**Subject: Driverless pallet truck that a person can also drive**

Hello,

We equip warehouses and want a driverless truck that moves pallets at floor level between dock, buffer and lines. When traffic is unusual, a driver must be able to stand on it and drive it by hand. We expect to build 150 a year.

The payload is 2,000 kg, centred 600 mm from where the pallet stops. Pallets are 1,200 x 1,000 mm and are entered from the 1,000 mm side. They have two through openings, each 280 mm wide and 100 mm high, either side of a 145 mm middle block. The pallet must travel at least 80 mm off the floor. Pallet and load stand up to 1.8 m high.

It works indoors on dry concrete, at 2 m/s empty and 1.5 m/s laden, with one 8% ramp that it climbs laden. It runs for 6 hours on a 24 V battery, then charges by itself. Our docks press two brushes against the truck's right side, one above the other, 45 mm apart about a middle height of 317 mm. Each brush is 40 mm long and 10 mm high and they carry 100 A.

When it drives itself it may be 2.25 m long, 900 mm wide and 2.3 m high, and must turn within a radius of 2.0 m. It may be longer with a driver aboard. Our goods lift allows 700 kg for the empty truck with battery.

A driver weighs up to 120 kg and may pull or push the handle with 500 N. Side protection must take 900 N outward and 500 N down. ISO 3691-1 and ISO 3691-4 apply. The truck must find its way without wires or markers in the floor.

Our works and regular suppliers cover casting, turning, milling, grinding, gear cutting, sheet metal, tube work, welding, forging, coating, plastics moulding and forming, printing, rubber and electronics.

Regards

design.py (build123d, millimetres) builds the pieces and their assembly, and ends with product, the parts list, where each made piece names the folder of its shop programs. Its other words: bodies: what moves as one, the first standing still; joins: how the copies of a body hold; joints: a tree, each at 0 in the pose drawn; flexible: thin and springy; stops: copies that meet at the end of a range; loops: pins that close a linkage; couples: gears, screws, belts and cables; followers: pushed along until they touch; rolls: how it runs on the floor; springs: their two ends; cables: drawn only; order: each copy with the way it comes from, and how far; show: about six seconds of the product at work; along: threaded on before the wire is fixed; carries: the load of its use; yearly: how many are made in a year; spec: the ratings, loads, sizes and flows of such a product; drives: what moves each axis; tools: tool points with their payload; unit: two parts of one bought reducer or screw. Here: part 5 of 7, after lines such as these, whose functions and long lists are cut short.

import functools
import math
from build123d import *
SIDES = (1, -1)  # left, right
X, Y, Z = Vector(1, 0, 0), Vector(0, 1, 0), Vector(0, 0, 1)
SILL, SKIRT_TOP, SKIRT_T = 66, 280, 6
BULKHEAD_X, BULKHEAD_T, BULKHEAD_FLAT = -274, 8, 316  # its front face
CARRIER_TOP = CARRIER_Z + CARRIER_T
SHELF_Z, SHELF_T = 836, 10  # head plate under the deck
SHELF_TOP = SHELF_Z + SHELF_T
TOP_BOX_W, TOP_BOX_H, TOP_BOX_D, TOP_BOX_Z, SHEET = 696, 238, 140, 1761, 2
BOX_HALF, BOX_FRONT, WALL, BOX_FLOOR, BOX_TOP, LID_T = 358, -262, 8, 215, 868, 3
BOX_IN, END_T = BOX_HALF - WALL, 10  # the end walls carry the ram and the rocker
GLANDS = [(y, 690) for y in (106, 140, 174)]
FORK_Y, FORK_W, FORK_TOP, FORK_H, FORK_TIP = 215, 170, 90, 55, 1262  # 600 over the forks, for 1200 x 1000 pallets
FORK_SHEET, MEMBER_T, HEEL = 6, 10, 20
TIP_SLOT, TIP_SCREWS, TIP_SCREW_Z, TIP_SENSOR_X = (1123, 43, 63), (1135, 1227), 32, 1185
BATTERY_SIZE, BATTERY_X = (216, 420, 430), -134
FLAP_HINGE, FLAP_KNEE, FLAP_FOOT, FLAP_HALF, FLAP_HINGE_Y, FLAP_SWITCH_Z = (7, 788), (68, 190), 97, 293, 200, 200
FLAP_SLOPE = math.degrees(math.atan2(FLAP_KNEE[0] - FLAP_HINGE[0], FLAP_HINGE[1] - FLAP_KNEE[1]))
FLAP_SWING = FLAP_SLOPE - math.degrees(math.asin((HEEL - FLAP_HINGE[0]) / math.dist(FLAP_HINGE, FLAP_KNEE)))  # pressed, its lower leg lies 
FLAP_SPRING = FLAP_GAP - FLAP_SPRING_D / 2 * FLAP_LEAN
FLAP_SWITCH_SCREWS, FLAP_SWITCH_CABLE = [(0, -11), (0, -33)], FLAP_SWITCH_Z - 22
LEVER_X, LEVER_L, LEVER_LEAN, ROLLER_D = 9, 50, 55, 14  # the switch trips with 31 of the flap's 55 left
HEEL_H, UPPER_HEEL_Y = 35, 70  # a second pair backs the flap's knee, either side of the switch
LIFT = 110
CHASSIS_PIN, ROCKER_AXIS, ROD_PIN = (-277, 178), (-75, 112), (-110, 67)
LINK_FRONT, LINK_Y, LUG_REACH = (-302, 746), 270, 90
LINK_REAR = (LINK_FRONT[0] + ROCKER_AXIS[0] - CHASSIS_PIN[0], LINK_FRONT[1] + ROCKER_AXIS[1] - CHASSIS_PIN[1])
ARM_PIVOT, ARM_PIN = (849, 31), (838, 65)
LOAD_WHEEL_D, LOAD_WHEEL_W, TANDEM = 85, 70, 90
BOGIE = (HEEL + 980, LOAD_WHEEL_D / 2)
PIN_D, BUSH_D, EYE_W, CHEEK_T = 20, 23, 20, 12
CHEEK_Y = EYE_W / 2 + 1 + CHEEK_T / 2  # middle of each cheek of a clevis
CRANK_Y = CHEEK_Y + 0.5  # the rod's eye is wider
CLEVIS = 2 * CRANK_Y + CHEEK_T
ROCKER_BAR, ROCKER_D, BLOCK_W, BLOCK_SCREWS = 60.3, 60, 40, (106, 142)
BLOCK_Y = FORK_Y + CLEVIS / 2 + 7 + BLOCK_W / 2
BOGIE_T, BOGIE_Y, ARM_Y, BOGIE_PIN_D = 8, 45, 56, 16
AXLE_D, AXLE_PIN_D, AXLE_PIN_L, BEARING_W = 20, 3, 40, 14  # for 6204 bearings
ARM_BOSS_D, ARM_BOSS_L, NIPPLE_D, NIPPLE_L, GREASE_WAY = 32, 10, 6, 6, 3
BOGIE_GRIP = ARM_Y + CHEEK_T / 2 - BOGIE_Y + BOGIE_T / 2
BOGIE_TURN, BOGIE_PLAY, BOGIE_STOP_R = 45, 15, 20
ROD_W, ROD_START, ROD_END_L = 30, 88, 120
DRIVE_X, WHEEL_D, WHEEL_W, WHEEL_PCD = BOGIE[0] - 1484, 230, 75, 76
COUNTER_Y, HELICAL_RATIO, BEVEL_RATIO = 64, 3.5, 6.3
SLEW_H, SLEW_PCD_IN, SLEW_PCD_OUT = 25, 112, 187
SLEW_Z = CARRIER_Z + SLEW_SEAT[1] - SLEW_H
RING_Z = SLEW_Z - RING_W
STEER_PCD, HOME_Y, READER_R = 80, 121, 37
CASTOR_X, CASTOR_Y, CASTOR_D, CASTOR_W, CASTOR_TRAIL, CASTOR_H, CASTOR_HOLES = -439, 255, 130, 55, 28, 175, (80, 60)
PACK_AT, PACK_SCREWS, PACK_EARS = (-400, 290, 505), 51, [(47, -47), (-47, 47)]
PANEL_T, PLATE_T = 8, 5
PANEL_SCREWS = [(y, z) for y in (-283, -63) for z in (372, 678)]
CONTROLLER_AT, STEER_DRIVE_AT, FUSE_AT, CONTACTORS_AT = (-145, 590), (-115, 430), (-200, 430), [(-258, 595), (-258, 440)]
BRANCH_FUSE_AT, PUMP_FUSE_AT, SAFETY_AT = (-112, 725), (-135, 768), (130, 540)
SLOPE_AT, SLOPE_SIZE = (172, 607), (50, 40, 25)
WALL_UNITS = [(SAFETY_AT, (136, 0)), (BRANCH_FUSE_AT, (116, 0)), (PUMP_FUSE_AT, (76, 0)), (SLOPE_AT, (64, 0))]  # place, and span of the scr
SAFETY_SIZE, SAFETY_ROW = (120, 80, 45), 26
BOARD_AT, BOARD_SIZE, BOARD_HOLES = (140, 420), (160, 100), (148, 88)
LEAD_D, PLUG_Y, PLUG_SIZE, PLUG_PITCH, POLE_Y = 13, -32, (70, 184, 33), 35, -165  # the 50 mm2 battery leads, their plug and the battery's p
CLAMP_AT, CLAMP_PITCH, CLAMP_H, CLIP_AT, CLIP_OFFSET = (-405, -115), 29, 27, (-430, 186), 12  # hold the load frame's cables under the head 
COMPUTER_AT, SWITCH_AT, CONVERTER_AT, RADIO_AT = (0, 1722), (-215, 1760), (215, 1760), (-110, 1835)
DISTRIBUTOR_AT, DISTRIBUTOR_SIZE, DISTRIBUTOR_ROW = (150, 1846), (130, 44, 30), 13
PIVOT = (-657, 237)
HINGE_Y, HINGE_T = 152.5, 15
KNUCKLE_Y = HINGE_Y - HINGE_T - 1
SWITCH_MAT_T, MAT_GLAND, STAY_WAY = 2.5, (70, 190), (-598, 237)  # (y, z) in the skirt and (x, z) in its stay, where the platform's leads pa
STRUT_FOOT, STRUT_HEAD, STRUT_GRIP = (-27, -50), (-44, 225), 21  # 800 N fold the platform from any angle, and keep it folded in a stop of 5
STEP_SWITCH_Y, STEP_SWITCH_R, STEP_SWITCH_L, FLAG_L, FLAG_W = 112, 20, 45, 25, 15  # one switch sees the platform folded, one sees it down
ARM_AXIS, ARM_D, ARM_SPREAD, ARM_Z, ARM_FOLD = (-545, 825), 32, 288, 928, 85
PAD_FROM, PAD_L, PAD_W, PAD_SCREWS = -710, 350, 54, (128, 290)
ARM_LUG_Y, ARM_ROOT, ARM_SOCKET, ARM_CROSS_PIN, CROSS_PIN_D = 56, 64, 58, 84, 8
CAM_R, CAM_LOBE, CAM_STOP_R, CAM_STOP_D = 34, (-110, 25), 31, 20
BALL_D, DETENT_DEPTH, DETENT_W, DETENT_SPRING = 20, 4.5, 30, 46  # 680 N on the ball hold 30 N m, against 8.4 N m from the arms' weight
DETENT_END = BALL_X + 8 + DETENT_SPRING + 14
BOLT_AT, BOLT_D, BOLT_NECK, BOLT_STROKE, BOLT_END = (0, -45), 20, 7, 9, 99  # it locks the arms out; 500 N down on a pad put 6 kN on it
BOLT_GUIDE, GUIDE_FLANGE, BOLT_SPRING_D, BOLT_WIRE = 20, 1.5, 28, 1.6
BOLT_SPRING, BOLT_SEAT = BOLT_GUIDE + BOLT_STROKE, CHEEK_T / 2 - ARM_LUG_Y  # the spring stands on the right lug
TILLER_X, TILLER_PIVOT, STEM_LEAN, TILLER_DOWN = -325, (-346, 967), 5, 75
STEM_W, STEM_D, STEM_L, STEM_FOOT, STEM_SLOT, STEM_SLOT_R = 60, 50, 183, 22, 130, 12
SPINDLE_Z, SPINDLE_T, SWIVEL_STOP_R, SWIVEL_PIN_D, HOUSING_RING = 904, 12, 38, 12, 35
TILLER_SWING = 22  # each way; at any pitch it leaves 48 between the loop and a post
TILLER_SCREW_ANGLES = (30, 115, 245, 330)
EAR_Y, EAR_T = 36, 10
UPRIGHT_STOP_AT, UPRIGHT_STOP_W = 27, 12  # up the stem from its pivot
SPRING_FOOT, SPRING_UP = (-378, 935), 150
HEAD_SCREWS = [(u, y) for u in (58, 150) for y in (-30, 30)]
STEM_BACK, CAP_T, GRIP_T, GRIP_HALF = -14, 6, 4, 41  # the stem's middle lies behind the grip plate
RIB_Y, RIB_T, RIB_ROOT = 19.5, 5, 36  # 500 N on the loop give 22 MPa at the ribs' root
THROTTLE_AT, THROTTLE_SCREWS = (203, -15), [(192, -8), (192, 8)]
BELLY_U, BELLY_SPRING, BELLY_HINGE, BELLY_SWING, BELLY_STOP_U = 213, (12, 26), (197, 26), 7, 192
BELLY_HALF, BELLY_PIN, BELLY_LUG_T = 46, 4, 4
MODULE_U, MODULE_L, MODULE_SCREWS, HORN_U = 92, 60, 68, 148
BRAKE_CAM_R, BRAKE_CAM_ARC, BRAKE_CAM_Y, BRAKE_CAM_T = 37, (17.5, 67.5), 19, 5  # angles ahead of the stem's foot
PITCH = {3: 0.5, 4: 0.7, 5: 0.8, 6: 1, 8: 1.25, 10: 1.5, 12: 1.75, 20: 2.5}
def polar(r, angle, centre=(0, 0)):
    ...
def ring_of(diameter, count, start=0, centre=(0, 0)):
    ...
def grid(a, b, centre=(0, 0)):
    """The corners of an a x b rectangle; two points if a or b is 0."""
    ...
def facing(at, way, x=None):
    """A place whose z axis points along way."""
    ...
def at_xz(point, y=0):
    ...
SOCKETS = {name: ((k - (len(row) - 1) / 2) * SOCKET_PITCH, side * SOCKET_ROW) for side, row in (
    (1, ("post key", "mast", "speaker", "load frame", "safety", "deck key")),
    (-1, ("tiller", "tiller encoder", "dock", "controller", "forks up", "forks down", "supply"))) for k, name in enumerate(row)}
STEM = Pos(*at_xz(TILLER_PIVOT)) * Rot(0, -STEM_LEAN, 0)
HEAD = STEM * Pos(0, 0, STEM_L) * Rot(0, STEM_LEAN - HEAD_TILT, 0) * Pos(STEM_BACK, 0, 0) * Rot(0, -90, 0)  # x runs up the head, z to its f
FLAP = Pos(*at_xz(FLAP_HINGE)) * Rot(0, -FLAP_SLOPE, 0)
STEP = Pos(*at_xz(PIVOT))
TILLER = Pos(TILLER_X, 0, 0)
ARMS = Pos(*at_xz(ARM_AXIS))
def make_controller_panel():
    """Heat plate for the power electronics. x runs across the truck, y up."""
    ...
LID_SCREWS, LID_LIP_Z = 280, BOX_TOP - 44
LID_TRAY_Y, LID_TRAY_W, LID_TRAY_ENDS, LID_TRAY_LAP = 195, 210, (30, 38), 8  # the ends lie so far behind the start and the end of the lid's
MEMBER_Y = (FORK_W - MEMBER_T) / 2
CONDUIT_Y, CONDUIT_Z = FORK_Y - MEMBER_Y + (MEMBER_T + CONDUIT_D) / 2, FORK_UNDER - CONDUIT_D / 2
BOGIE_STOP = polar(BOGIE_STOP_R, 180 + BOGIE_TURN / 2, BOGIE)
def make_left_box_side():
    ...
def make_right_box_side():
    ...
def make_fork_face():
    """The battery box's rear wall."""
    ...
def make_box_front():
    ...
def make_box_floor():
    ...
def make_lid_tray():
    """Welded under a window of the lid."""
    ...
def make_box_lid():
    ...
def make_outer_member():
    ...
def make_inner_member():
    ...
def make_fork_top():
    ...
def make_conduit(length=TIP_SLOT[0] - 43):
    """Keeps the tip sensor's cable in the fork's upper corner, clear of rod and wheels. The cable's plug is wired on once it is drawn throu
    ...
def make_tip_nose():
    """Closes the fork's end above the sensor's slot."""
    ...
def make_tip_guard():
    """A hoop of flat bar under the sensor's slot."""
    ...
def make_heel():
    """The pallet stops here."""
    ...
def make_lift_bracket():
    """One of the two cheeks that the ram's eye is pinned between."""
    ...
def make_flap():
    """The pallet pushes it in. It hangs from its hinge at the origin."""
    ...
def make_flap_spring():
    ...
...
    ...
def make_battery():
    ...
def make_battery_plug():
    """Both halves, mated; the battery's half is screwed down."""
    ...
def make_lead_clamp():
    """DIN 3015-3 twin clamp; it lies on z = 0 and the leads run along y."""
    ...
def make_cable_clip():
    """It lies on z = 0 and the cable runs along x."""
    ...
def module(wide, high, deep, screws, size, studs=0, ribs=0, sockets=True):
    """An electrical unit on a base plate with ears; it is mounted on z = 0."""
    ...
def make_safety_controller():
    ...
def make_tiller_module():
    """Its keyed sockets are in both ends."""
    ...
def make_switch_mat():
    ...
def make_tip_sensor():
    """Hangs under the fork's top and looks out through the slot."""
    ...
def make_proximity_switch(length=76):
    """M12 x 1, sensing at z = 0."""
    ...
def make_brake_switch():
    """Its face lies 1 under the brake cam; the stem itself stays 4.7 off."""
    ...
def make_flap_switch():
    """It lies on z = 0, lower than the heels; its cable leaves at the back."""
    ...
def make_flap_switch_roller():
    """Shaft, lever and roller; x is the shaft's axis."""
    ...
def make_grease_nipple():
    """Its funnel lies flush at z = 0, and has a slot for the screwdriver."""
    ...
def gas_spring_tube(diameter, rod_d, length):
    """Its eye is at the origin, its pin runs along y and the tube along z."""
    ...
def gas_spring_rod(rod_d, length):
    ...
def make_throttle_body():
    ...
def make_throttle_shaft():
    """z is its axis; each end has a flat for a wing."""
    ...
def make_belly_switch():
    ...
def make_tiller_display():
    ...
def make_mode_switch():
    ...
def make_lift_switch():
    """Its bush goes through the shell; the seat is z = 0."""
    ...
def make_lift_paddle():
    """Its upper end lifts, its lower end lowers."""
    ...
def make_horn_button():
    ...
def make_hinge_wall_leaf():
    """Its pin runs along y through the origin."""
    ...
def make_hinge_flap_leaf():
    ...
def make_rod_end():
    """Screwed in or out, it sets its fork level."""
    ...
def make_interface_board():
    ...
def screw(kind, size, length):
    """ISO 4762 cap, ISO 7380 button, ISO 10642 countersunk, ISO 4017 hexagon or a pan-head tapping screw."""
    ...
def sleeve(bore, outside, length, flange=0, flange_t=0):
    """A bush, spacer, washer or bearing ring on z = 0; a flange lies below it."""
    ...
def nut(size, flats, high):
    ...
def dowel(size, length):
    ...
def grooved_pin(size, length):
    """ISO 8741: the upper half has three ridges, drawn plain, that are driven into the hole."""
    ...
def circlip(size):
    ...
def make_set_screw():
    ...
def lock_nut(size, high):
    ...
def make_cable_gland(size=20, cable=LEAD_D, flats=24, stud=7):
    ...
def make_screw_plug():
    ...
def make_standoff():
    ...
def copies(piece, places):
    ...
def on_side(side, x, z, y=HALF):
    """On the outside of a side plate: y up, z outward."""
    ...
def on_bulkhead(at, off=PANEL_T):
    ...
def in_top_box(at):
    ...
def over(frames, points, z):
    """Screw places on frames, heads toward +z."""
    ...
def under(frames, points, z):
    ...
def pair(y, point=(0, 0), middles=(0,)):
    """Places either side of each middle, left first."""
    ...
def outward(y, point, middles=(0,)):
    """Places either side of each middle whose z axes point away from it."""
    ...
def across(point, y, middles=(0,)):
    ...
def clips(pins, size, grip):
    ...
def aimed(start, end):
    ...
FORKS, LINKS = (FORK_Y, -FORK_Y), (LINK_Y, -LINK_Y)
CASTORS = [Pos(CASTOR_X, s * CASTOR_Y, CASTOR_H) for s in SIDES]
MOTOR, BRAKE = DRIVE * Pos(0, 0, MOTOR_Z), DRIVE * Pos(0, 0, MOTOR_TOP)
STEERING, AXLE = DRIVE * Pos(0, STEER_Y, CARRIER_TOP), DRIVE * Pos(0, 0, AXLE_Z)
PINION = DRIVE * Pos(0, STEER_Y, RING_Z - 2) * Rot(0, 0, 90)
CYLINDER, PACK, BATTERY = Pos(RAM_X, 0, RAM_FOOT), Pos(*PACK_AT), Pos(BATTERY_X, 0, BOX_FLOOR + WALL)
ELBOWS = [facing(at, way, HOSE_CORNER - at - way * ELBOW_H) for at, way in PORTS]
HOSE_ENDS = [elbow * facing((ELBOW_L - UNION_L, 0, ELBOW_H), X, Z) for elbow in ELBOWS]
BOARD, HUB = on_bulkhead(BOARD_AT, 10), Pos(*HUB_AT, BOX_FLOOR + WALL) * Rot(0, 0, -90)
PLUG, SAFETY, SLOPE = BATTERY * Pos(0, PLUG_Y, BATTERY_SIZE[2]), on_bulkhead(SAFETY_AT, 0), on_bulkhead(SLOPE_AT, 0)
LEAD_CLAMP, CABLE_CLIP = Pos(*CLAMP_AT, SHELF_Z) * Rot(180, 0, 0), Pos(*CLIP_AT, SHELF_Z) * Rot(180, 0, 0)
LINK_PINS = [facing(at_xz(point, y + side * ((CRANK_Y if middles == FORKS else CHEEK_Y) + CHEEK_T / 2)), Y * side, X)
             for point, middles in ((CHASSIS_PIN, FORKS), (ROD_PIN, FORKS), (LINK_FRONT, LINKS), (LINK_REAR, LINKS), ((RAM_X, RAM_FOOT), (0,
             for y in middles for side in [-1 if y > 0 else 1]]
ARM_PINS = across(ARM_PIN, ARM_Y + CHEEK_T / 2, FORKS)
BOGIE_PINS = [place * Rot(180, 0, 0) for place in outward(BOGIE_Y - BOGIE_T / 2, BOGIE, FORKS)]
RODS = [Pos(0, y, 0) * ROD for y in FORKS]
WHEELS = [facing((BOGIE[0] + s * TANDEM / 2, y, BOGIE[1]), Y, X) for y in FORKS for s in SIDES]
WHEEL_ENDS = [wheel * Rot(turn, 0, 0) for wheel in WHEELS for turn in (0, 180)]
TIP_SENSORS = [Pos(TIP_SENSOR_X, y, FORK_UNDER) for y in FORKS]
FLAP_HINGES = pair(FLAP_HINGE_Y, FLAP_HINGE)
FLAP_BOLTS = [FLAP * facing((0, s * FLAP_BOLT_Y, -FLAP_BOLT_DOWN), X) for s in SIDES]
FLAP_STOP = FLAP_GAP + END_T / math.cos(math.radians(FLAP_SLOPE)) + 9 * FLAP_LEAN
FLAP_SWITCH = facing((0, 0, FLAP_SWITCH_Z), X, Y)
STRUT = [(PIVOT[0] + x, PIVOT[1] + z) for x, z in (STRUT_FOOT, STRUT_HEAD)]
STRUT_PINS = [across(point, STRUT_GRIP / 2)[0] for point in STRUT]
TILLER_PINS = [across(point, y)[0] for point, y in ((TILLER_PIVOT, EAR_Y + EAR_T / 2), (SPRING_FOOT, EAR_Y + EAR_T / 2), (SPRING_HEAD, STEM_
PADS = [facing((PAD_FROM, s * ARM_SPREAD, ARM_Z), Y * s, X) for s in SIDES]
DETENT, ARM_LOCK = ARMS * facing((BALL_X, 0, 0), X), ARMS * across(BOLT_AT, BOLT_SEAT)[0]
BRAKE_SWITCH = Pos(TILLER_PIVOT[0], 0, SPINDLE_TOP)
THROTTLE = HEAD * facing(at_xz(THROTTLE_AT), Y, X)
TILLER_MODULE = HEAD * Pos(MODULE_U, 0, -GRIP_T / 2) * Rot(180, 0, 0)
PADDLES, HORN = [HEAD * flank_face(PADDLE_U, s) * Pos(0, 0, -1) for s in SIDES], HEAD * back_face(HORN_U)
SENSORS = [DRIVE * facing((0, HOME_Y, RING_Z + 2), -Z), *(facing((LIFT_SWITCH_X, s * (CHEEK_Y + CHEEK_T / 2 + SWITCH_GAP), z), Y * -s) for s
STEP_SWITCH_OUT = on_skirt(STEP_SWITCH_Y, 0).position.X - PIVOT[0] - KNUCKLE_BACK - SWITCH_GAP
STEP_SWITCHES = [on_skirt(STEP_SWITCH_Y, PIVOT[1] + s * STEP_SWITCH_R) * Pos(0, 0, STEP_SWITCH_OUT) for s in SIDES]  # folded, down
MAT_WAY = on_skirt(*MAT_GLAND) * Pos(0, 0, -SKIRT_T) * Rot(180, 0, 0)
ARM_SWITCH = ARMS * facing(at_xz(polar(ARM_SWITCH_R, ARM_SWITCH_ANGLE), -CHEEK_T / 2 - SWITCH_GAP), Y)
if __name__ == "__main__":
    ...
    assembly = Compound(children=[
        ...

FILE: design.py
        STEERING * Rot(0, 0, 90) * make_steering_shaft(),  # Steering shaft-1
        *copies(screw("cap", 6, 20), over([STEERING], ring_of(STEER_PCD, 4, 45), 8)),  # Steering screw
        PINION * make_steering_pinion(),  # Steering pinion-1
        PINION * Pos(0, 0, -2) * sleeve(6.4, 24, 2),  # Pinion washer-1
        *copies(screw("cap", 6, 16), under([PINION], [(0, 0)], -2)),  # Pinion screw
        *copies(make_proximity_switch(), SENSORS),  # Proximity switch
        ARM_SWITCH * make_proximity_switch(58),  # Arm switch-1
        *copies(make_proximity_switch(STEP_SWITCH_L), STEP_SWITCHES),  # Platform switch
        *copies(nut(12, 17, 4), [place * Pos(0, 0, -back) for place, back in zip([*SENSORS, ARM_SWITCH], (CARRIER_TOP - RING_Z + 2, 34.5, 34.5, 41.5))] + over(STEP_SWITCHES, [(0, 0)], -STEP_SWITCH_OUT - SKIRT_T - 4)),  # Switch nut
        MAT_WAY * make_cable_gland(16, 4, 20, SKIRT_T),  # Mat gland-1
        facing(at_xz(STAY_WAY, HINGE_Y - 5), Y) * sleeve(13, 20.06, 14, 26, 2),  # Stay grommet-1
        CYLINDER * make_cylinder_barrel(),  # Cylinder barrel-1
        CYLINDER * make_cylinder_ram(),  # Cylinder ram-1
        PACK * make_pump_block(),  # Pump block-1
        PACK * make_pump_motor(),  # Pump motor-1
        PACK * make_oil_tank(),  # Oil tank-1
        *copies(make_hose_elbow(), ELBOWS),  # Hose elbow
        *copies(make_hose_end(), HOSE_ENDS),  # Hose end
        *copies(screw("cap", 6, 20), over([PACK], PACK_EARS, 36) + under([PACK], PACK_EARS, -36)),  # Pump screw
        *copies(screw("button", 8, 25), [on_side(1, x, z) for x, z in grid(PACK_SCREWS, 0, PACK_AT[::2])]),  # Pack screw
        facing((BULKHEAD_X - PANEL_T, 0, 0), X, Y) * make_controller_panel(),  # Controller panel-1
        *copies(screw("cap", 6, 16), [on_bulkhead(at) for at in PANEL_SCREWS]),  # Panel screw
        on_bulkhead(CONTROLLER_AT) * module(150, 134, 60, grid(120, 150), 5, studs=5),  # Traction controller-1
        on_bulkhead(STEER_DRIVE_AT) * module(80, 88, 40, grid(0, 106), 5, studs=3),  # Steering drive-1
        on_bulkhead(FUSE_AT) * module(40, 70, 36, grid(0, 90), 5, studs=2, sockets=False),  # Main fuse-1
        on_bulkhead(CONTACTORS_AT[0]) * module(58, 70, 70, grid(0, 84), 5, studs=2),  # Contactor-1
        on_bulkhead(CONTACTORS_AT[1]) * module(50, 66, 58, grid(0, 84), 5, studs=2),  # Charging contactor-1
        SAFETY * make_safety_controller(),  # Safety controller-1
        on_bulkhead(BRANCH_FUSE_AT, 0) * module(100, 44, 28, grid(*WALL_UNITS[1][1]), 5, studs=4, sockets=False),  # Branch fuses-1
        on_bulkhead(PUMP_FUSE_AT, 0) * module(60, 30, 28, grid(*WALL_UNITS[2][1]), 5, studs=2, sockets=False),  # Pump fuse-1
        SLOPE * module(*SLOPE_SIZE, grid(*WALL_UNITS[3][1]), 5),  # Slope sensor-1
        *copies(screw("cap", 5, 10), [p for at, span in ((CONTROLLER_AT, (120, 150)), (STEER_DRIVE_AT, (0, 106)), (FUSE_AT, (0, 90)), *((c, (0, 84)) for c in CONTACTORS_AT)) for p in over([on_bulkhead(at)], grid(*span), 4)] + [p for at, span in WALL_UNITS for p in over([on_bulkhead(at, 0)], grid(*span), 4)]),  # Electrics screw
        LEAD_CLAMP * make_lead_clamp(),  # Lead clamp-1
        LEAD_CLAMP * Pos(0, 0, CLAMP_H) * screw("cap", 8, 35),  # Clamp screw-1
        CABLE_CLIP * make_cable_clip(),  # Cable clip-1
        CABLE_CLIP * Pos(0, 0, 1.6) * screw("cap", 5, 10),  # Clip screw-1
        *copies(make_standoff(), over([BOARD], grid(*BOARD_HOLES), -10)),  # Standoff
        BOARD * make_interface_board(),  # Interface board-1
        *copies(screw("cap", 3, 6), over([BOARD], grid(*BOARD_HOLES), 1.6)),  # Board screw
        Pos(0, BOX_HALF - WALL / 2, 0) * make_left_box_side(),  # Left box side-1
        Pos(0, WALL / 2 - BOX_HALF, 0) * make_right_box_side(),  # Right box side-1
        make_fork_face(),  # Fork face-1
        Pos(BOX_FRONT, 0, 0) * make_box_front(),  # Box front-1
        *copies(make_cable_gland(), [facing((BOX_FRONT, *at), -X, Y) for at in GLANDS]),  # Cable gland
        Pos(0, 0, BOX_FLOOR) * make_box_floor(),  # Box floor-1
        *copies(make_outer_member(), pair(FORK_Y + MEMBER_Y)),  # Outer member
        *copies(make_inner_member(), pair(FORK_Y - MEMBER_Y)),  # Inner member
        *copies(make_fork_top(), pair(FORK_Y, (0, FORK_TOP))),  # Fork top
        *copies(make_conduit(), pair(CONDUIT_Y, (0, CONDUIT_Z))),  # Conduit
        *copies(make_tip_nose(), pair(FORK_Y, (FORK_TIP - 6, 0))),  # Tip nose
        *copies(make_heel(), pair(FORK_Y - 20, (0, FORK_TOP)) + pair(UPPER_HEEL_Y, (0, FLAP_KNEE[1] - HEEL_H))),  # Heel
        *copies(make_lift_bracket(), pair(CHEEK_Y)),  # Lift bracket
        *copies(make_tip_guard(), pair(FORK_Y)),  # Tip guard
        *copies(screw("button", 5, 16), [p for x in TIP_SCREWS for p in outward(FORK_W / 2, (x, TIP_SCREW_Z), FORKS)]),  # Guard screw
        *copies(make_tip_sensor(), TIP_SENSORS),  # Tip sensor
        *copies(screw("countersunk", 4, 14), over(TIP_SENSORS, grid(100, 100), FORK_SHEET)),  # Tip screw
        BATTERY * make_battery(),  # Battery-1
        *copies(screw("cap", 6, 12), over([BATTERY], grid(150, BATTERY_SIZE[1] + 30), 5)),  # Battery screw
        PLUG * make_battery_plug(),  # Battery plug-1
        *copies(screw("cap", 6, 45), over([PLUG], grid(0, PLUG_PITCH), PLUG_SIZE[2])),  # Plug screw
        HUB * module(40, 80, 24, grid(0, 96), 4),  # Sensor hub-1
        *copies(screw("cap", 4, 10), over([HUB], grid(0, 96), 4)),  # Hub screw
        make_box_lid(),  # Box lid-1
        *copies(make_lid_tray(), pair(LID_TRAY_Y)),  # Lid tray
        *copies(screw("button", 4, 10), [facing((BOX_FRONT + END_T / 2, s * LID_SCREWS, BOX_TOP), Z) for s in SIDES] + [facing((LID_T, s * LID_SCREWS, LID_LIP_Z), X) for s in SIDES]),  # Lid screw
        Pos(*at_xz(FLAP_HINGE)) * make_flap(),  # Flap-1
        *copies(make_hinge_wall_leaf(), FLAP_HINGES),  # Hinge wall leaf
        *copies(make_hinge_flap_leaf(), [place * Rot(0, -FLAP_SLOPE, 0) for place in FLAP_HINGES]),  # Hinge flap leaf
        *copies(screw("button", 4, 10), [place * facing((2 - FLAP_HINGE[0], s * 20, 17), X) for place in FLAP_HINGES for s in SIDES]),  # Wall leaf screw
        *copies(screw("button", 4, 10), [FLAP * facing((SHEET + 2, y + s * 20, -19), X) for y in (FLAP_HINGE_Y, -FLAP_HINGE_Y) for s in SIDES]),  # Flap leaf screw
        *copies(lock_nut(4, 5), [FLAP * facing((0, y + s * 20, -19), -X) for y in (FLAP_HINGE_Y, -FLAP_HINGE_Y) for s in SIDES]),  # Flap leaf nut
        FLAP_SWITCH * make_flap_switch(),  # Flap switch-1
        FLAP_SWITCH * Pos(0, 0, LEVER_X) * make_flap_switch_roller(),  # Flap switch roller-1

        *copies(screw("cap", 4, 20), over([FLAP_SWITCH], FLAP_SWITCH_SCREWS, 12)),  # Flap switch screw
        *copies(make_flap_spring(), over(FLAP_BOLTS, [(0, 0)], -FLAP_SPRING)),  # Flap spring
        *copies(screw("hexagon", 6, 45), over(FLAP_BOLTS, [(0, 0)], SHEET)),  # Flap bolt
        *copies(nut(6, 10, 5.2), under(FLAP_BOLTS, [(0, 0)], 0)),  # Flap nut
        *copies(sleeve(6.4, 18, 1.6), under(FLAP_BOLTS, [(0, 0)], -FLAP_STOP)),  # Flap washer
        *copies(lock_nut(6, 7), under(FLAP_BOLTS, [(0, 0)], -FLAP_STOP - 1.6)),  # Flap stop nut
        Pos(*at_xz(ROCKER_AXIS)) * make_rocker_shaft(),  # Rocker shaft-1
        *copies(make_bell_crank(), pair(CRANK_Y, middles=FORKS)),  # Bell crank
        *copies(make_rocker_block(), pair(BLOCK_Y)),  # Rocker block
        *copies(sleeve(ROCKER_D + 0.04, ROCKER_D + 5, BLOCK_W), outward(BLOCK_Y - BLOCK_W / 2, ROCKER_AXIS)),  # Rocker bush
        *copies(make_thrust_ring(), outward(FORK_Y + CLEVIS / 2 + 0.2, ROCKER_AXIS)),  # Thrust ring
        *copies(screw("cap", 12, 30), [facing((0, s * BLOCK_Y, z), X) for s in SIDES for z in BLOCK_SCREWS]),  # Rocker screw
        *copies(make_upper_link(), pair(LINK_Y)),  # Upper link
        *copies(sleeve(PIN_D + 0.02, BUSH_D, EYE_W), across(CHASSIS_PIN, -EYE_W / 2, FORKS) + across(LINK_FRONT, -EYE_W / 2, LINKS) + across(LINK_REAR, -EYE_W / 2, LINKS) + outward(ARM_Y - CHEEK_T / 2 - 1 - EYE_W, ARM_PIN, FORKS) + across(ROD_PIN, -EYE_W / 2, FORKS)),  # Link bush
        *copies(make_link_pin(), LINK_PINS),  # Link pin
        *copies(sleeve(20.1, 28, 1), over(LINK_PINS[4:], [(0, 0)], -CLEVIS)),  # Pin shim
        *copies(circlip(20), clips(LINK_PINS, 20, CLEVIS) + clips(ARM_PINS, 20, 2 * ARM_Y + CHEEK_T)),  # Link circlip
        *copies(make_push_rod(), RODS),  # Push rod
        *copies(make_rod_head(), [place * Pos(ROD_LENGTH, 0, 0) for place in RODS]),  # Rod head
        *copies(make_rod_end(), RODS),  # Rod end
        *copies(nut(20, 30, 10), [place * facing((ROD_START - 10, 0, 0), X, Y) for place in RODS]),  # Rod nut
        *copies(make_wheel_arm(), pair(ARM_Y, middles=FORKS)),  # Wheel arm
        *copies(make_arm_bridge(), pair(FORK_Y, (ARM_PIVOT[0] + 45, 46))),  # Arm bridge
        *copies(make_arm_boss(), outward(ARM_Y + CHEEK_T / 2, ARM_PIVOT, FORKS)),  # Arm boss
        *copies(make_arm_bush(), outward(ARM_Y + CHEEK_T / 2 + ARM_BOSS_L, ARM_PIVOT, FORKS)),  # Arm bush
        *copies(make_arm_pin(), ARM_PINS),  # Arm pin
        *copies(make_pivot_pin(), across(ARM_PIVOT, 0, FORKS)),  # Pivot pin
        *copies(make_grease_nipple(), outward(FORK_W / 2, ARM_PIVOT, FORKS)),  # Grease nipple
        *copies(make_set_screw(), [place * Pos(0, 0, -PIN_D / 2 - 5.98) * Rot(180, 0, 0) for place in pair(MEMBER_Y, ARM_PIVOT, FORKS)]),  # Pivot set screw
        *copies(grooved_pin(6, 20), outward(ARM_Y + CHEEK_T / 2 - 20, BOGIE_STOP, FORKS)),  # Bogie stop
        *copies(make_bogie_plate(), [Pos(*at_xz(BOGIE, y + s * (BOGIE_Y - BOGIE_T / 2))) * Rot(0, 0, 90 - 90 * s) for y in FORKS for s in SIDES]),  # Bogie plate
        *copies(make_bogie_pin(), BOGIE_PINS),  # Bogie pin
        *copies(make_wheel_axle(), WHEELS),  # Wheel axle
        *copies(sleeve(1.8, AXLE_PIN_D, AXLE_PIN_L), [end * facing((0, -AXLE_PIN_L / 2, BOGIE_Y), Y) for end in WHEEL_ENDS]),  # Axle pin
        *copies(make_wheel_spacer(), over(WHEELS, [(0, 0)], BEARING_W - LOAD_WHEEL_W / 2)),  # Wheel spacer
        *copies(make_axle_spacer(), over(WHEEL_ENDS, [(0, 0)], LOAD_WHEEL_W / 2)),  # Axle spacer
        *copies(make_load_wheel(), WHEELS),  # Load wheel
        *copies(sleeve(AXLE_D, 28.6, BEARING_W), over(WHEEL_ENDS, [(0, 0)], LOAD_WHEEL_W / 2 - BEARING_W)),  # Wheel bearing inner
        *copies(sleeve(28.7, 47, BEARING_W), over(WHEEL_ENDS, [(0, 0)], LOAD_WHEEL_W / 2 - BEARING_W)),  # Wheel bearing outer
        *copies(make_knuckle(), pair(KNUCKLE_Y, PIVOT)),  # Knuckle
        *copies(make_switch_flag(), [STEP * Rot(0, turn, 0) * Pos(0, KNUCKLE_Y - HINGE_T / 2, s * STEP_SWITCH_R) for s, turn in zip(SIDES, (0, 90))]),  # Switch flag
        STEP * make_knuckle_tie(),  # Knuckle tie-1
        STEP * make_tread(),  # Tread-1
        *copies(make_strut_head_lug(), [place * Rot(0, -90, 0) for place in pair(7.5, STRUT[1])]),  # Strut head lug
        STEP * make_switch_mat(),  # Switch mat-1
        STEP * Pos(SWITCH_MAT_T, 0, 0) * make_mat(),  # Mat-1
        STEP * make_platform_shell(),  # Platform shell-1
        *copies(sleeve(PIN_D + 0.06, BUSH_D, HINGE_T), outward(KNUCKLE_Y - HINGE_T / 2, PIVOT)),  # Knuckle bush
        STEP * make_platform_shaft(),  # Platform shaft-1
        STEP * Pos(0, HINGE_Y + HINGE_T / 2, 0) * make_shaft_flag(),  # Shaft flag-1
        STEP * facing((0, HINGE_Y + HINGE_T / 2 + 5, -24), Y) * screw("button", 6, 16),  # Flag screw-1
        *copies(grooved_pin(20, 32), [STEP * place for place in outward(HINGE_Y + HINGE_T / 2 - 32, down_stop())]),  # Down stop
        aimed(STRUT[1], STRUT[0]) * gas_spring_tube(18, 8, 150),  # Strut tube-1
        aimed(*STRUT) * gas_spring_rod(8, 168),  # Strut rod-1
        *copies(make_strut_pin(), STRUT_PINS),  # Strut pin
        *copies(circlip(8), clips(STRUT_PINS, 8, STRUT_GRIP) + clips(TILLER_PINS[1:2], 8, 2 * EAR_Y + EAR_T) + clips(TILLER_PINS[2:], 8, STEM_W)),  # Small circlip
        ARMS * make_arm_shaft(),  # Arm shaft-1
        ARMS * make_arm_cam(),  # Arm cam-1
        ARMS * facing(at_xz(polar(-20, CAM_PIN_ANGLE)), at_xz(polar(1, CAM_PIN_ANGLE))) * sleeve(3.6, 6, 40),  # Cam pin-1
        ARMS * make_left_arm(),  # Left arm-1
        ARMS * make_right_arm(),  # Right arm-1
        *copies(sleeve(5, CROSS_PIN_D, ARM_D), [ARMS * Pos(0, s * ARM_CROSS_PIN, -ARM_D / 2) for s in SIDES]),  # Arm cross pin
        ARMS * Pos(0, ARM_ROOT, 0) * make_lock_sector(),  # Lock sector-1
        ARMS * Pos(*at_xz(BOLT_AT)) * make_lock_bolt(),  # Lock bolt-1
        ARM_LOCK * make_lock_spring(),  # Lock spring-1
        ARM_LOCK * Pos(0, 0, BOLT_SPRING) * Rot(180, 0, 0) * sleeve(BOLT_D, BUSH_D, BOLT_GUIDE, 30, GUIDE_FLANGE),  # Lock spring guide-1
        *copies(circlip(BOLT_D), [ARMS * across(BOLT_AT, y)[0] for y in BOLT_CLIPS]),  # Lock circlip
        *copies(make_arm_pad(), PADS),  # Arm pad
        *copies(screw("cap", 3, 6), over(PADS, [(-x, 0) for x in PAD_SCREWS], ARM_D / 2) + under(PADS, [(-x, 0) for x in PAD_SCREWS], -ARM_D / 2)),  # Pad screw
        *copies(sleeve(25.02, 28, 10, 35, 1.5), [place * Rot(180, 0, 0) for place in outward(ARM_LUG_Y + CHEEK_T / 2, ARM_AXIS)]),  # Arm shaft bush
        *copies(grooved_pin(CAM_STOP_D, 120), [ARMS * across(point, -60)[0] for point in CAM_STOPS]),  # Cam stop
        DETENT * Solid.make_sphere(BALL_D / 2),  # Detent ball-1
        DETENT * Pos(0, 0, 8) * make_detent_spring(),  # Detent spring-1
        ARMS * facing((DETENT_END, 0, 0), X) * make_screw_plug(),  # Screw plug-1
        ARMS * make_arm_cowl(),  # Arm cowl-1
        *copies(screw("cap", 5, 40), [ARMS * place for place in outward(ARM_LUG_Y + CHEEK_T / 2 + 30, COWL_SCREW)]),  # Cowl screw
        TILLER * make_tiller_housing(),  # Tiller housing-1
        *copies(screw("cap", 6, 45), over([TILLER], [polar(40, a) for a in TILLER_SCREW_ANGLES], SHELF_TOP + HOUSING_RING)),  # Housing screw
        *copies(sleeve(25, 32, 12), [TILLER * Pos(0, 0, z) for z in (HOUSING_Z, HOUSING_TOP - 12)]),  # Tiller bearing inner
        *copies(sleeve(32.1, 47, 12), [TILLER * Pos(0, 0, z) for z in (HOUSING_Z, HOUSING_TOP - 12)]),  # Tiller bearing outer
        TILLER * Pos(0, 0, HOUSING_Z + 12) * make_bearing_spacer(),  # Bearing spacer-1
        *copies(grooved_pin(SWIVEL_PIN_D, 55), under([TILLER], [polar(SWIVEL_STOP_R, s * SWIVEL_STOP) for s in SIDES], SHELF_TOP + 55)),  # Swivel stop
        TILLER * make_tiller_spindle(),  # Tiller spindle-1
        TILLER * Pos(-SWIVEL_STOP_R, 0, SPINDLE_TOP - 28) * grooved_pin(SWIVEL_PIN_D, 28),  # Swivel pin-1
        BRAKE_SWITCH * make_brake_switch(),  # Brake switch-1
        *copies(screw("cap", 3, 16), over([BRAKE_SWITCH], BRAKE_SWITCH_SCREWS, BRAKE_SWITCH_H - 4)),  # Brake switch screw
        TILLER * Pos(0, 0, HOUSING_Z - 1.35) * circlip(25),  # Spindle circlip-1
        TILLER * Pos(0, 0, SHELF_Z - 12) * encoder_ring(25.1, 76, 5),  # Tiller encoder ring-1
        TILLER * facing((0, 12.5 + 5.98, SHELF_Z - 7), Y) * make_set_screw(),  # Ring set screw-1
        *copies(make_tiller_ear(), pair(EAR_Y)),  # Tiller ear
        *copies(grooved_pin(10, 22), outward(EAR_Y + EAR_T / 2 - 22, STEM_STOP)),  # Stem stop
        STEM * Pos((STEM_D + UPRIGHT_STOP_W) / 2, 0, UPRIGHT_STOP_AT) * make_upright_stop(),  # Upright stop-1
        make_left_base_cover(),  # Left base cover-1
        make_right_base_cover(),  # Right base cover-1
        *copies(screw("cap", 4, 16), outward(EAR_Y + EAR_T / 2 + 6, BASE_SCREW)),  # Base screw
        STEM * make_stem(),  # Stem-1
        *copies(make_stem_boss(), across(TILLER_PIVOT, 0)),  # Stem boss
        STEM * Pos(0, BRAKE_CAM_Y, 0) * make_brake_cam(),  # Brake cam-1
        *copies(sleeve(16.02, 18, 20), outward(10.5, TILLER_PIVOT)),  # Stem bush
        *copies(make_tiller_pin(), TILLER_PINS[:1]),  # Tiller pin
        *copies(circlip(16), clips(BOGIE_PINS, BOGIE_PIN_D, BOGIE_GRIP) + clips(TILLER_PINS[:1], 16, 2 * EAR_Y + EAR_T)),  # Pin circlip
        *copies(make_spring_foot_pin(), TILLER_PINS[1:2]),  # Spring foot pin
        *copies(make_spring_head_pin(), TILLER_PINS[2:]),  # Spring head pin
        *copies(sleeve(8.2, 12, 26.5), outward(4.25, SPRING_FOOT)),  # Foot sleeve
        *copies(sleeve(8.2, 12, 22.5), outward(4.25, SPRING_HEAD)),  # Head sleeve
        aimed(SPRING_HEAD, SPRING_FOOT) * gas_spring_tube(15, 6, 98),  # Tiller spring tube-1
        aimed(SPRING_FOOT, SPRING_HEAD) * gas_spring_rod(6, 108),  # Tiller spring rod-1
        HEAD * make_stem_cap(),  # Stem cap-1
        HEAD * make_grip_plate(),  # Grip plate-1
        *copies(make_grip_rib(), [HEAD * place for place in pair(RIB_Y)]),  # Grip rib
        *copies(make_belly_lug(), [HEAD * place for place in pair(GRIP_HALF - BELLY_LUG_T / 2)]),  # Belly lug
        HEAD * make_grip_loop(),  # Grip loop-1
        HEAD * make_head_front(),  # Head front-1
        HEAD * make_head_back(),  # Head back-1
        *copies(screw("tapping", 4.2, 38), over([HEAD], HEAD_SCREWS, 22)),  # Head screw
        HEAD * panel_face(112) * make_tiller_display(),  # Tiller display-1
        HEAD * panel_face(70) * make_mode_switch(),  # Mode switch-1
        *copies(nut(16, 19, 4), [HEAD * panel_face(70) * Pos(0, 0, -8), HORN * Pos(0, 0, -9), *over(PADDLES, [(0, 0)], -8)]),  # Mode nut
        *copies(make_lift_switch(), PADDLES),  # Lift switch
        *copies(make_lift_paddle(), PADDLES),  # Lift paddle
        HORN * make_horn_button(),  # Horn button-1
        TILLER_MODULE * make_tiller_module(),  # Tiller module-1
        *copies(screw("cap", 3, 8), over([TILLER_MODULE], grid(MODULE_SCREWS, 0), 4)),  # Module screw
        HEAD * make_throttle_body(),  # Throttle body-1
        THROTTLE * make_throttle_shaft(),  # Throttle shaft-1
        *copies(make_throttle_wing(), over([THROTTLE], [(0, 0)], 49) + over([THROTTLE], [(0, 0)], -73)),  # Throttle wing
        HEAD * Pos(BELLY_U, 0, 0) * make_belly_switch(),  # Belly switch-1
        HEAD * Pos(BELLY_U, 0, BELLY_SPRING[0]) * make_belly_spring(),  # Belly spring-1
        HEAD * Pos(BELLY_U, 0, 7) * dowel(8, BELLY_SPRING[1] - 7),  # Belly plunger-1
        HEAD * make_belly_button(),  # Belly button-1
        *copies(grooved_pin(BELLY_PIN, 10), [HEAD * place * Rot(180, 0, 0) for place in outward(BELLY_HALF, BELLY_HINGE)]),  # Belly pin
        *copies(screw("cap", 3, 8), over([HEAD], grid(0, 36, (BELLY_U, 0)), 6)),  # Switch screw
        *copies(screw("button", 3, 10), over([HEAD], THROTTLE_SCREWS, 2)),  # Throttle screw
    ])


def every(name, first, last=None):
    """Copies of a piece: the first so many, or from first to last."""
    return [f"{name}-{k}" for k in (range(first, last + 1) if last else range(1, first + 1))]


def thread(size, at, way, depth, male=False, pitch=None):
    return {"male": male, "d": size, "pitch": pitch or PITCH[size], "from": list(at), "to": list(Vector(at) + way * depth)}


def tapped(size, points, start, end):
    return [thread(size, (x, y, start), Z, end - start) for x, y in points]


def put(names, way, travel):
    return {"put": names, "from": list(way), "travel": travel}


def normal(place):
    return (place * Pos(Z)).position - place.position


def hinge(name, on, moves, at, axis, **more):
    return {"name": name, "type": "hinge", "on": on, "moves": moves, "at": list(at), "axis": list(axis), **more}


def slide(name, on, moves, place, travel, way=Z, **more):
    return {"name": name, "type": "slide", "on": on, "moves": moves, "at": list(place.position), "axis": list((place * Pos(way)).position - place.position), "range": travel, **more}


def loop(first, second, point, y=0):
    return {"between": [first, second], "at": list(at_xz(point, y)), "axis": [0, 1, 0]}


def stop(joint, at, first, second):
    return {"joint": joint, "at": at, "between": [first, second]}


def lifting(stages):
    return [{"move": {"lift": lift, "left bogie": -turn, "right bogie": -turn}, "seconds": 0.3, "steady": True} for lift, turn in stages]


BOGIE_ANGLES = [(0, 0), (33, 12.5), (67, 25.8), (92, 36.4), (LIFT, BOGIE_TURN)]  # the floor keeps the bogies level as the arms swing down
GEARBOX = "helical-bevel drive gearbox 22:1 in oil, with taper roller bearings and lip seals, 400 N m"
POWER_PACK = "hydraulic power pack 24 V 2.2 kW, 6 l/min, 150 bar, 1 l tank, relief, check and lowering valves"
BUTTON_THREAD = [thread(22, (0, 0, 0), -Z, 16, True, 1.5)]
LID_LOCK = "cam lock 19 x 20, cam 45, 2 keys, keyed alike"
LIFT_SWITCH = "rocker switch with ribbed paddle, momentary both ways, M16 bush, 24 V, IP67"
SWITCH_NUT = {"bought": "lock nut M12 x 1, 17 across flats", "material": "brass", "finish": "nickel", "grams": 4, "threads": [thread(12, (0, 0, 0), Z, 4, False, 1)]}
LEFT_RIGHT = list(zip(("left", "right"), SIDES))

JOINTS = [
    hinge("steering", "chassis", "drive unit", (DRIVE_X, 0, SLEW_Z + SLEW_H / 2), Z, range=[-90, 90]),
    hinge("traction", "drive unit", "drive wheel", AXLE.position, Y),
    hinge("countershaft", "drive unit", "countershaft", (DRIVE_X, COUNTER_Y, WHEEL_D), Z),
    hinge("traction rotor", "chassis", "rotor", MOTOR.position, Z),
    hinge("steering pinion", "chassis", "pinion", STEERING.position, Z),
    hinge("cylinder foot", "chassis", "barrel", CYLINDER.position, Y),
    slide("lift", "barrel", "ram", CYLINDER * Pos(0, 0, 150), [0, LIFT]),
    hinge("rocker", "chassis", "rocker", at_xz(CHASSIS_PIN, FORK_Y), Y),
    hinge("rocker shaft", "rocker", "load frame", at_xz(ROCKER_AXIS, BLOCK_Y), Y),
    *[joint for k, (side, s) in enumerate(LEFT_RIGHT) for joint in (
        hinge(f"{side} link", "chassis", f"{side} link", at_xz(LINK_FRONT, s * LINK_Y), Y),
        hinge(f"{side} rod", "rocker", f"{side} rod", at_xz(ROD_PIN, s * FORK_Y), Y),
        hinge(f"{side} wheel arm", "load frame", f"{side} wheel arm", at_xz(ARM_PIVOT, s * FORK_Y), Y),
        hinge(f"{side} bogie", f"{side} wheel arm", f"{side} bogie", at_xz(BOGIE, s * FORK_Y), Y, range=[-BOGIE_TURN - BOGIE_PLAY, BOGIE_PLAY], holds_by="load", after={"lift": LIFT}),  # the floor turns it
        *[hinge(f"load wheel {2 * k + n + 1}", f"{side} bogie", f"load wheel {2 * k + n + 1}", WHEELS[2 * k + n].position, Y) for n in (0, 1)],
        hinge(f"{side} castor", "chassis", f"{side} castor", CASTORS[k].position - Z * 18, Z),
        hinge(f"{side} castor wheel", f"{side} castor", f"{side} castor wheel", (CASTOR_X - CASTOR_TRAIL, s * CASTOR_Y, CASTOR_D / 2), Y))],
    hinge("pallet flap", "load frame", "flap", at_xz(FLAP_HINGE, FLAP_HINGE_Y), Y, range=[0, FLAP_SWING]),
    hinge("flap switch", "load frame", "roller", (LEVER_X, 0, FLAP_SWITCH_Z), -Y, range=[0, LEVER_LEAN]),
    hinge("platform", "chassis", "platform", at_xz(PIVOT), -Y, range=[0, 90], holds_by=["Strut tube-1", "Strut rod-1"]),
    hinge("strut foot", "chassis", "strut rod", at_xz(STRUT[0]), Y),
    slide("strut", "strut rod", "strut tube", aimed(*STRUT) * Pos(0, 0, 150), [-90, 3]),
    hinge("side arms", "chassis", "side arms", at_xz(ARM_AXIS), -Y, range=[0, ARM_FOLD], holds_by=["Lock bolt-1", "Lock sector-1"], after={"arm lock": BOLT_STROKE}),
    slide("arm lock", "chassis", "lock bolt", ARM_LOCK, [0, BOLT_STROKE], -Z),
    slide("detent", "chassis", "ball", DETENT, [0, DETENT_DEPTH + 0.2]),
    hinge("tiller swivel", "chassis", "tiller base", (TILLER_X, 0, HOUSING_TOP - 6), Z, range=[-TILLER_SWING, TILLER_SWING]),
    hinge("tiller pitch", "tiller base", "tiller", at_xz(TILLER_PIVOT), -Y, range=[0, TILLER_DOWN], holds_by="hand"),  # let go, its gas spring sets it upright
    hinge("spring foot", "tiller base", "spring rod", at_xz(SPRING_FOOT), Y),
    slide("tiller spring", "spring rod", "spring tube", aimed(SPRING_FOOT, SPRING_HEAD) * Pos(0, 0, 95), [-56, 3]),
    hinge("throttle", "tiller", "throttle", THROTTLE.position, Y, range=[-15, 15], holds_by="hand"),
    hinge("belly button", "tiller", "belly button", (HEAD * Pos(*at_xz(BELLY_HINGE, GRIP_HALF))).position, Y, range=[0, BELLY_SWING], holds_by="hand"),
    slide("belly switch", "tiller", "belly plunger", HEAD * Pos(BELLY_U, 0, 10), [-4, 0]),
]
BLACK = "#29292b paint"


def lead(diameter, colour, *way, bend=0):
    """A cable round the corners given, in bends of 3.2 diameters unless it needs more. A body's name holds from there on; between two bodies the cable hangs free."""
    body, corners = "chassis", []
    for item in way:
        if isinstance(item, str):
            body = item
        else:
            corners.append((body, Vector(item)))
    runs = [(b[1] - a[1]).normalized() for a, b in zip(corners, corners[1:])]
    through = [(*corners[0], runs[0])]
    for k, (body, at) in enumerate(corners[1:-1], 1):
        reach = max(bend, 3.2 * diameter) * math.tan(math.radians(runs[k - 1].get_angle(runs[k])) / 2)
        through += [(body, at + run * (reach * s), run) for s, run in ((-1, runs[k - 1]), (1, runs[k])) if corners[k + s][0] == body]
    through.append((*corners[-1], runs[-1]))
    return {"d": diameter, "finish": f"{colour} rubber", "through": [[body, [round(c, 1) for c in at], [round(c, 3) for c in run]] for body, at, run in through]}


def from_board(name, out, across=0):
    """The first two corners of a cable that is plugged into the interface board."""
    return [(BOARD * Pos(*SOCKETS[name], z) * Pos(across, 0, 0)).position for z in (10, 10 + out)]


def plugged(place, high, deep, across, out):
    """The last two corners of a cable that ends in a unit's signal socket."""
    return [(place * Pos(across, 14 - high / 2, deep + 7 + z)).position for z in (out, 0)]


def controller(across, out=20):
    return plugged(on_bulkhead(CONTROLLER_AT), 134, 60, across, out)


def safety(row, across, out=20):
    """The last two corners of a cable that ends in the safety controller's upper (1) or lower (-1) row."""
    return in_frame(SAFETY, *((across, row * SAFETY_ROW, SAFETY_SIZE[2] + 7 + z) for z in (out, 0)))


def steering_drive(across, out):
    return plugged(on_bulkhead(STEER_DRIVE_AT), 88, 40, across, out)


def tiller_module(end, y, w, out=10):
    """The last two corners of a cable that ends in the tiller module's upper (1) or lower (-1) end."""
    return in_frame(HEAD, *((MODULE_U + end * (MODULE_L / 2 + u), y, w) for u in (out, 0)))


def battery_lead(colour, side, gland, *end):
    """From the plug through its gland, then free to the clamp: the span is longest with the forks down, and slackens as they rise."""
    x, clamp, z, high = BATTERY_X + side * PLUG_PITCH / 2, CLAMP_AT[0] - side * CLAMP_PITCH / 2, PLUG.position.Z + PLUG_SIZE[2] / 2, SHELF_Z - CLAMP_H / 2
    return lead(LEAD_D, colour, "load frame", (x, PLUG_Y + PLUG_SIZE[1] / 2, z), (x, gland[0], gland[1] - 12), (BOX_FRONT + 36, *gland), (clamp, *gland),
                "chassis", (clamp, CLAMP_AT[1] + 35, high), (clamp, CLAMP_AT[1] - 62, high), *end)


def computer(across, out=40):
    return plugged(in_top_box(COMPUTER_AT), 132, 50, across, out)


def network(across, out=24):
    return plugged(in_top_box(SWITCH_AT), 96, 75, across, out)


def distributor(row, across, out=20):
    """The last two corners of a cable that ends in the distribution block's upper (1) or lower (-1) row."""
    return in_frame(in_top_box(DISTRIBUTOR_AT), *((across, row * DISTRIBUTOR_ROW, DISTRIBUTOR_SIZE[2] + 7 + z) for z in (out, 0)))


def hub(across, out=30):
    return plugged(HUB, 80, 24, across, out)


def in_frame(frame, *points):
    return [(frame * Pos(*point)).position for point in points]


# Supply rails
#   Battery rail: the battery's 24 V, 450 A for 30 s, through the 350 A plug and the 250 A fuse, on 50 mm2 leads. Driving and lifting at their ratings take 230 A.
#   Drive rail: 24 V behind the 500 A main contactor, 430 A peak: traction controller 250 A; pump 130 A behind a 150 A fuse (25 mm2); steering drive 50 A behind a 60 A fuse (6 mm2, 20 A rated).
#   Charging rail: 24 V 100 A from the strips (25 mm2); the charging contactor keeps them dead until the dock answers.
#   Control rail: 24 V 8.5 A from the main fuse through a 10 A fuse; both key switches work a relay on the interface board, which shares it out and fuses each branch.
#   Sensor rail: 24 V 4 A from the converter in the top box. The mast lead ends at the distribution block, which feeds the converter and passes CAN to the computer.
#     Computer, switch, radio, lidar and the three cameras each have a fused way of the block and a supply lead; screen and lamps are fed by the computer.
# Drivers and inputs
#   Traction motor: controller, three 25 mm2 phases; its encoder and winding sensor each have a cable to the controller.
#   Steering motor and its absolute encoder: steering drive, one hybrid cable. The drive knows the angle at switch-on and checks it at the home switch.
#     By hand it steers progressively, with full lock at the tiller's stops.
#   Pump motor: its start contactor; that coil and the charging contactor are outputs of the controller.
#   Brake coil (1.25 A) and lowering valve (1 A): both poles of each are safe outputs of the safety controller, and they have no other supply. The controller asks for them by CAN.
#   Stop buttons (three, two channels each) and safety edge: inputs of the safety controller, with test pulses. It drops the main contactor, both drives' safe torque off,
#     the brake coil and the lowering valve, and it stays so until the contactor's mirror contact has opened and the reset button is pressed and let go.
#   Mode switch (1 NO + 1 NC), safe encoder on the traction motor, and the steering encoder's safe output: each has its own cable to the safety controller.
#   Low scanner: its two outputs go to the safety controller, which picks its field by the two encoders and mutes it only while both mode contacts say manual.
#     They order a braked stop, watched through the safe encoder, that clears by itself 2 s after the field does. The safety edge guards creep speed.
#   Both platform switches, switch mat and arm switch: inputs of the safety controller. It drives by itself only with the platform folded, and not at all between folded and down;
#     with the platform down only with a rider on the mat, and over 6 km/h only with the arms out.
#   Slope sensor: a CANopen Safety lead of its own to the safety controller, which lets the truck run downhill at 0.5 m/s at most.
#     By its two encoders the controller also holds the speed to the wheel's angle, and the wheel's turning rate to the speed.
#   Forks up and forks down switches: through the board to inputs of the controller.
#   Tiller brake switch, throttle, belly switch, both lift switches, horn button and display: the tiller module. The voice module is the horn.
#   Tiller module, tiller angle sensor, safety controller, speaker, docking sensor and sensor hub: 24 V and CAN from the board.
#   Fork tip rangers, flap switch and the battery's BMS: ports of the sensor hub. The radio has a coaxial lead to the antenna. There is no fan.
CABLES = [
    # power
    *[lead(LEAD_D, colour, "load frame", *in_frame(PLUG, *((s * PLUG_PITCH / 2, y, PLUG_SIZE[2] / 2) for y in (POLE_Y - PLUG_Y + 11, -PLUG_SIZE[1] / 2)))) for colour, s in (("red", 1), ("black", -1))],
    battery_lead("red", 1, GLANDS[1], (-426, -188, 451), (-327, -188, 451)),
    battery_lead("black", -1, GLANDS[0], (-394, -169, 643), (-351, -169, 643)),
    lead(LEAD_D, "red", (-327, -212, 451), (-412, -212, 451), (-412, -270, 616), (-361, -270, 616)),
    lead(LEAD_D, "red", (-366, -246, 616), (-356, -193, 643)),
    *[lead(10, "orange", (-400, y, 533), (-400, y, knee), (-400, stud, knee), (-356, stud, 643)) for y, knee, stud in ((-25, 660, -97), (0, 675, -121), (25, 690, -145))],

    lead(10, "red", (-356, -193, 643), (-360, -193, 722), (-352, -150, 769), (-311, -147, 769)),
    lead(10, "red", (-311, -123, 769), (-446, -123, 760), (-446, 212, 740), (-412, 212, 682)),
    lead(10, "black", (-356, -169, 643), (-372, -155, 725), (-460, -135, 735), (-460, 226, 765), (-388, 212, 755), (-388, 212, 682)),
    lead(10, "red", (-392, -343, 339.5), (-392, -309, 339.5), (-400, -295, 459), (-354, -270, 459)),
    lead(10, "red", (-354, -246, 459), (-354, -226, 454), (-333, -212, 451)),
    lead(10, "black", (-360, -343, 294.5), (-360, -310, 294.5), (-360, -310, 530), (-388, -205, 580), (-356, -169, 643)),
    lead(5, "red", (-356, -193, 643), (-346, -182, 700), (-345, -100, 712), (-311, -100, 733)),
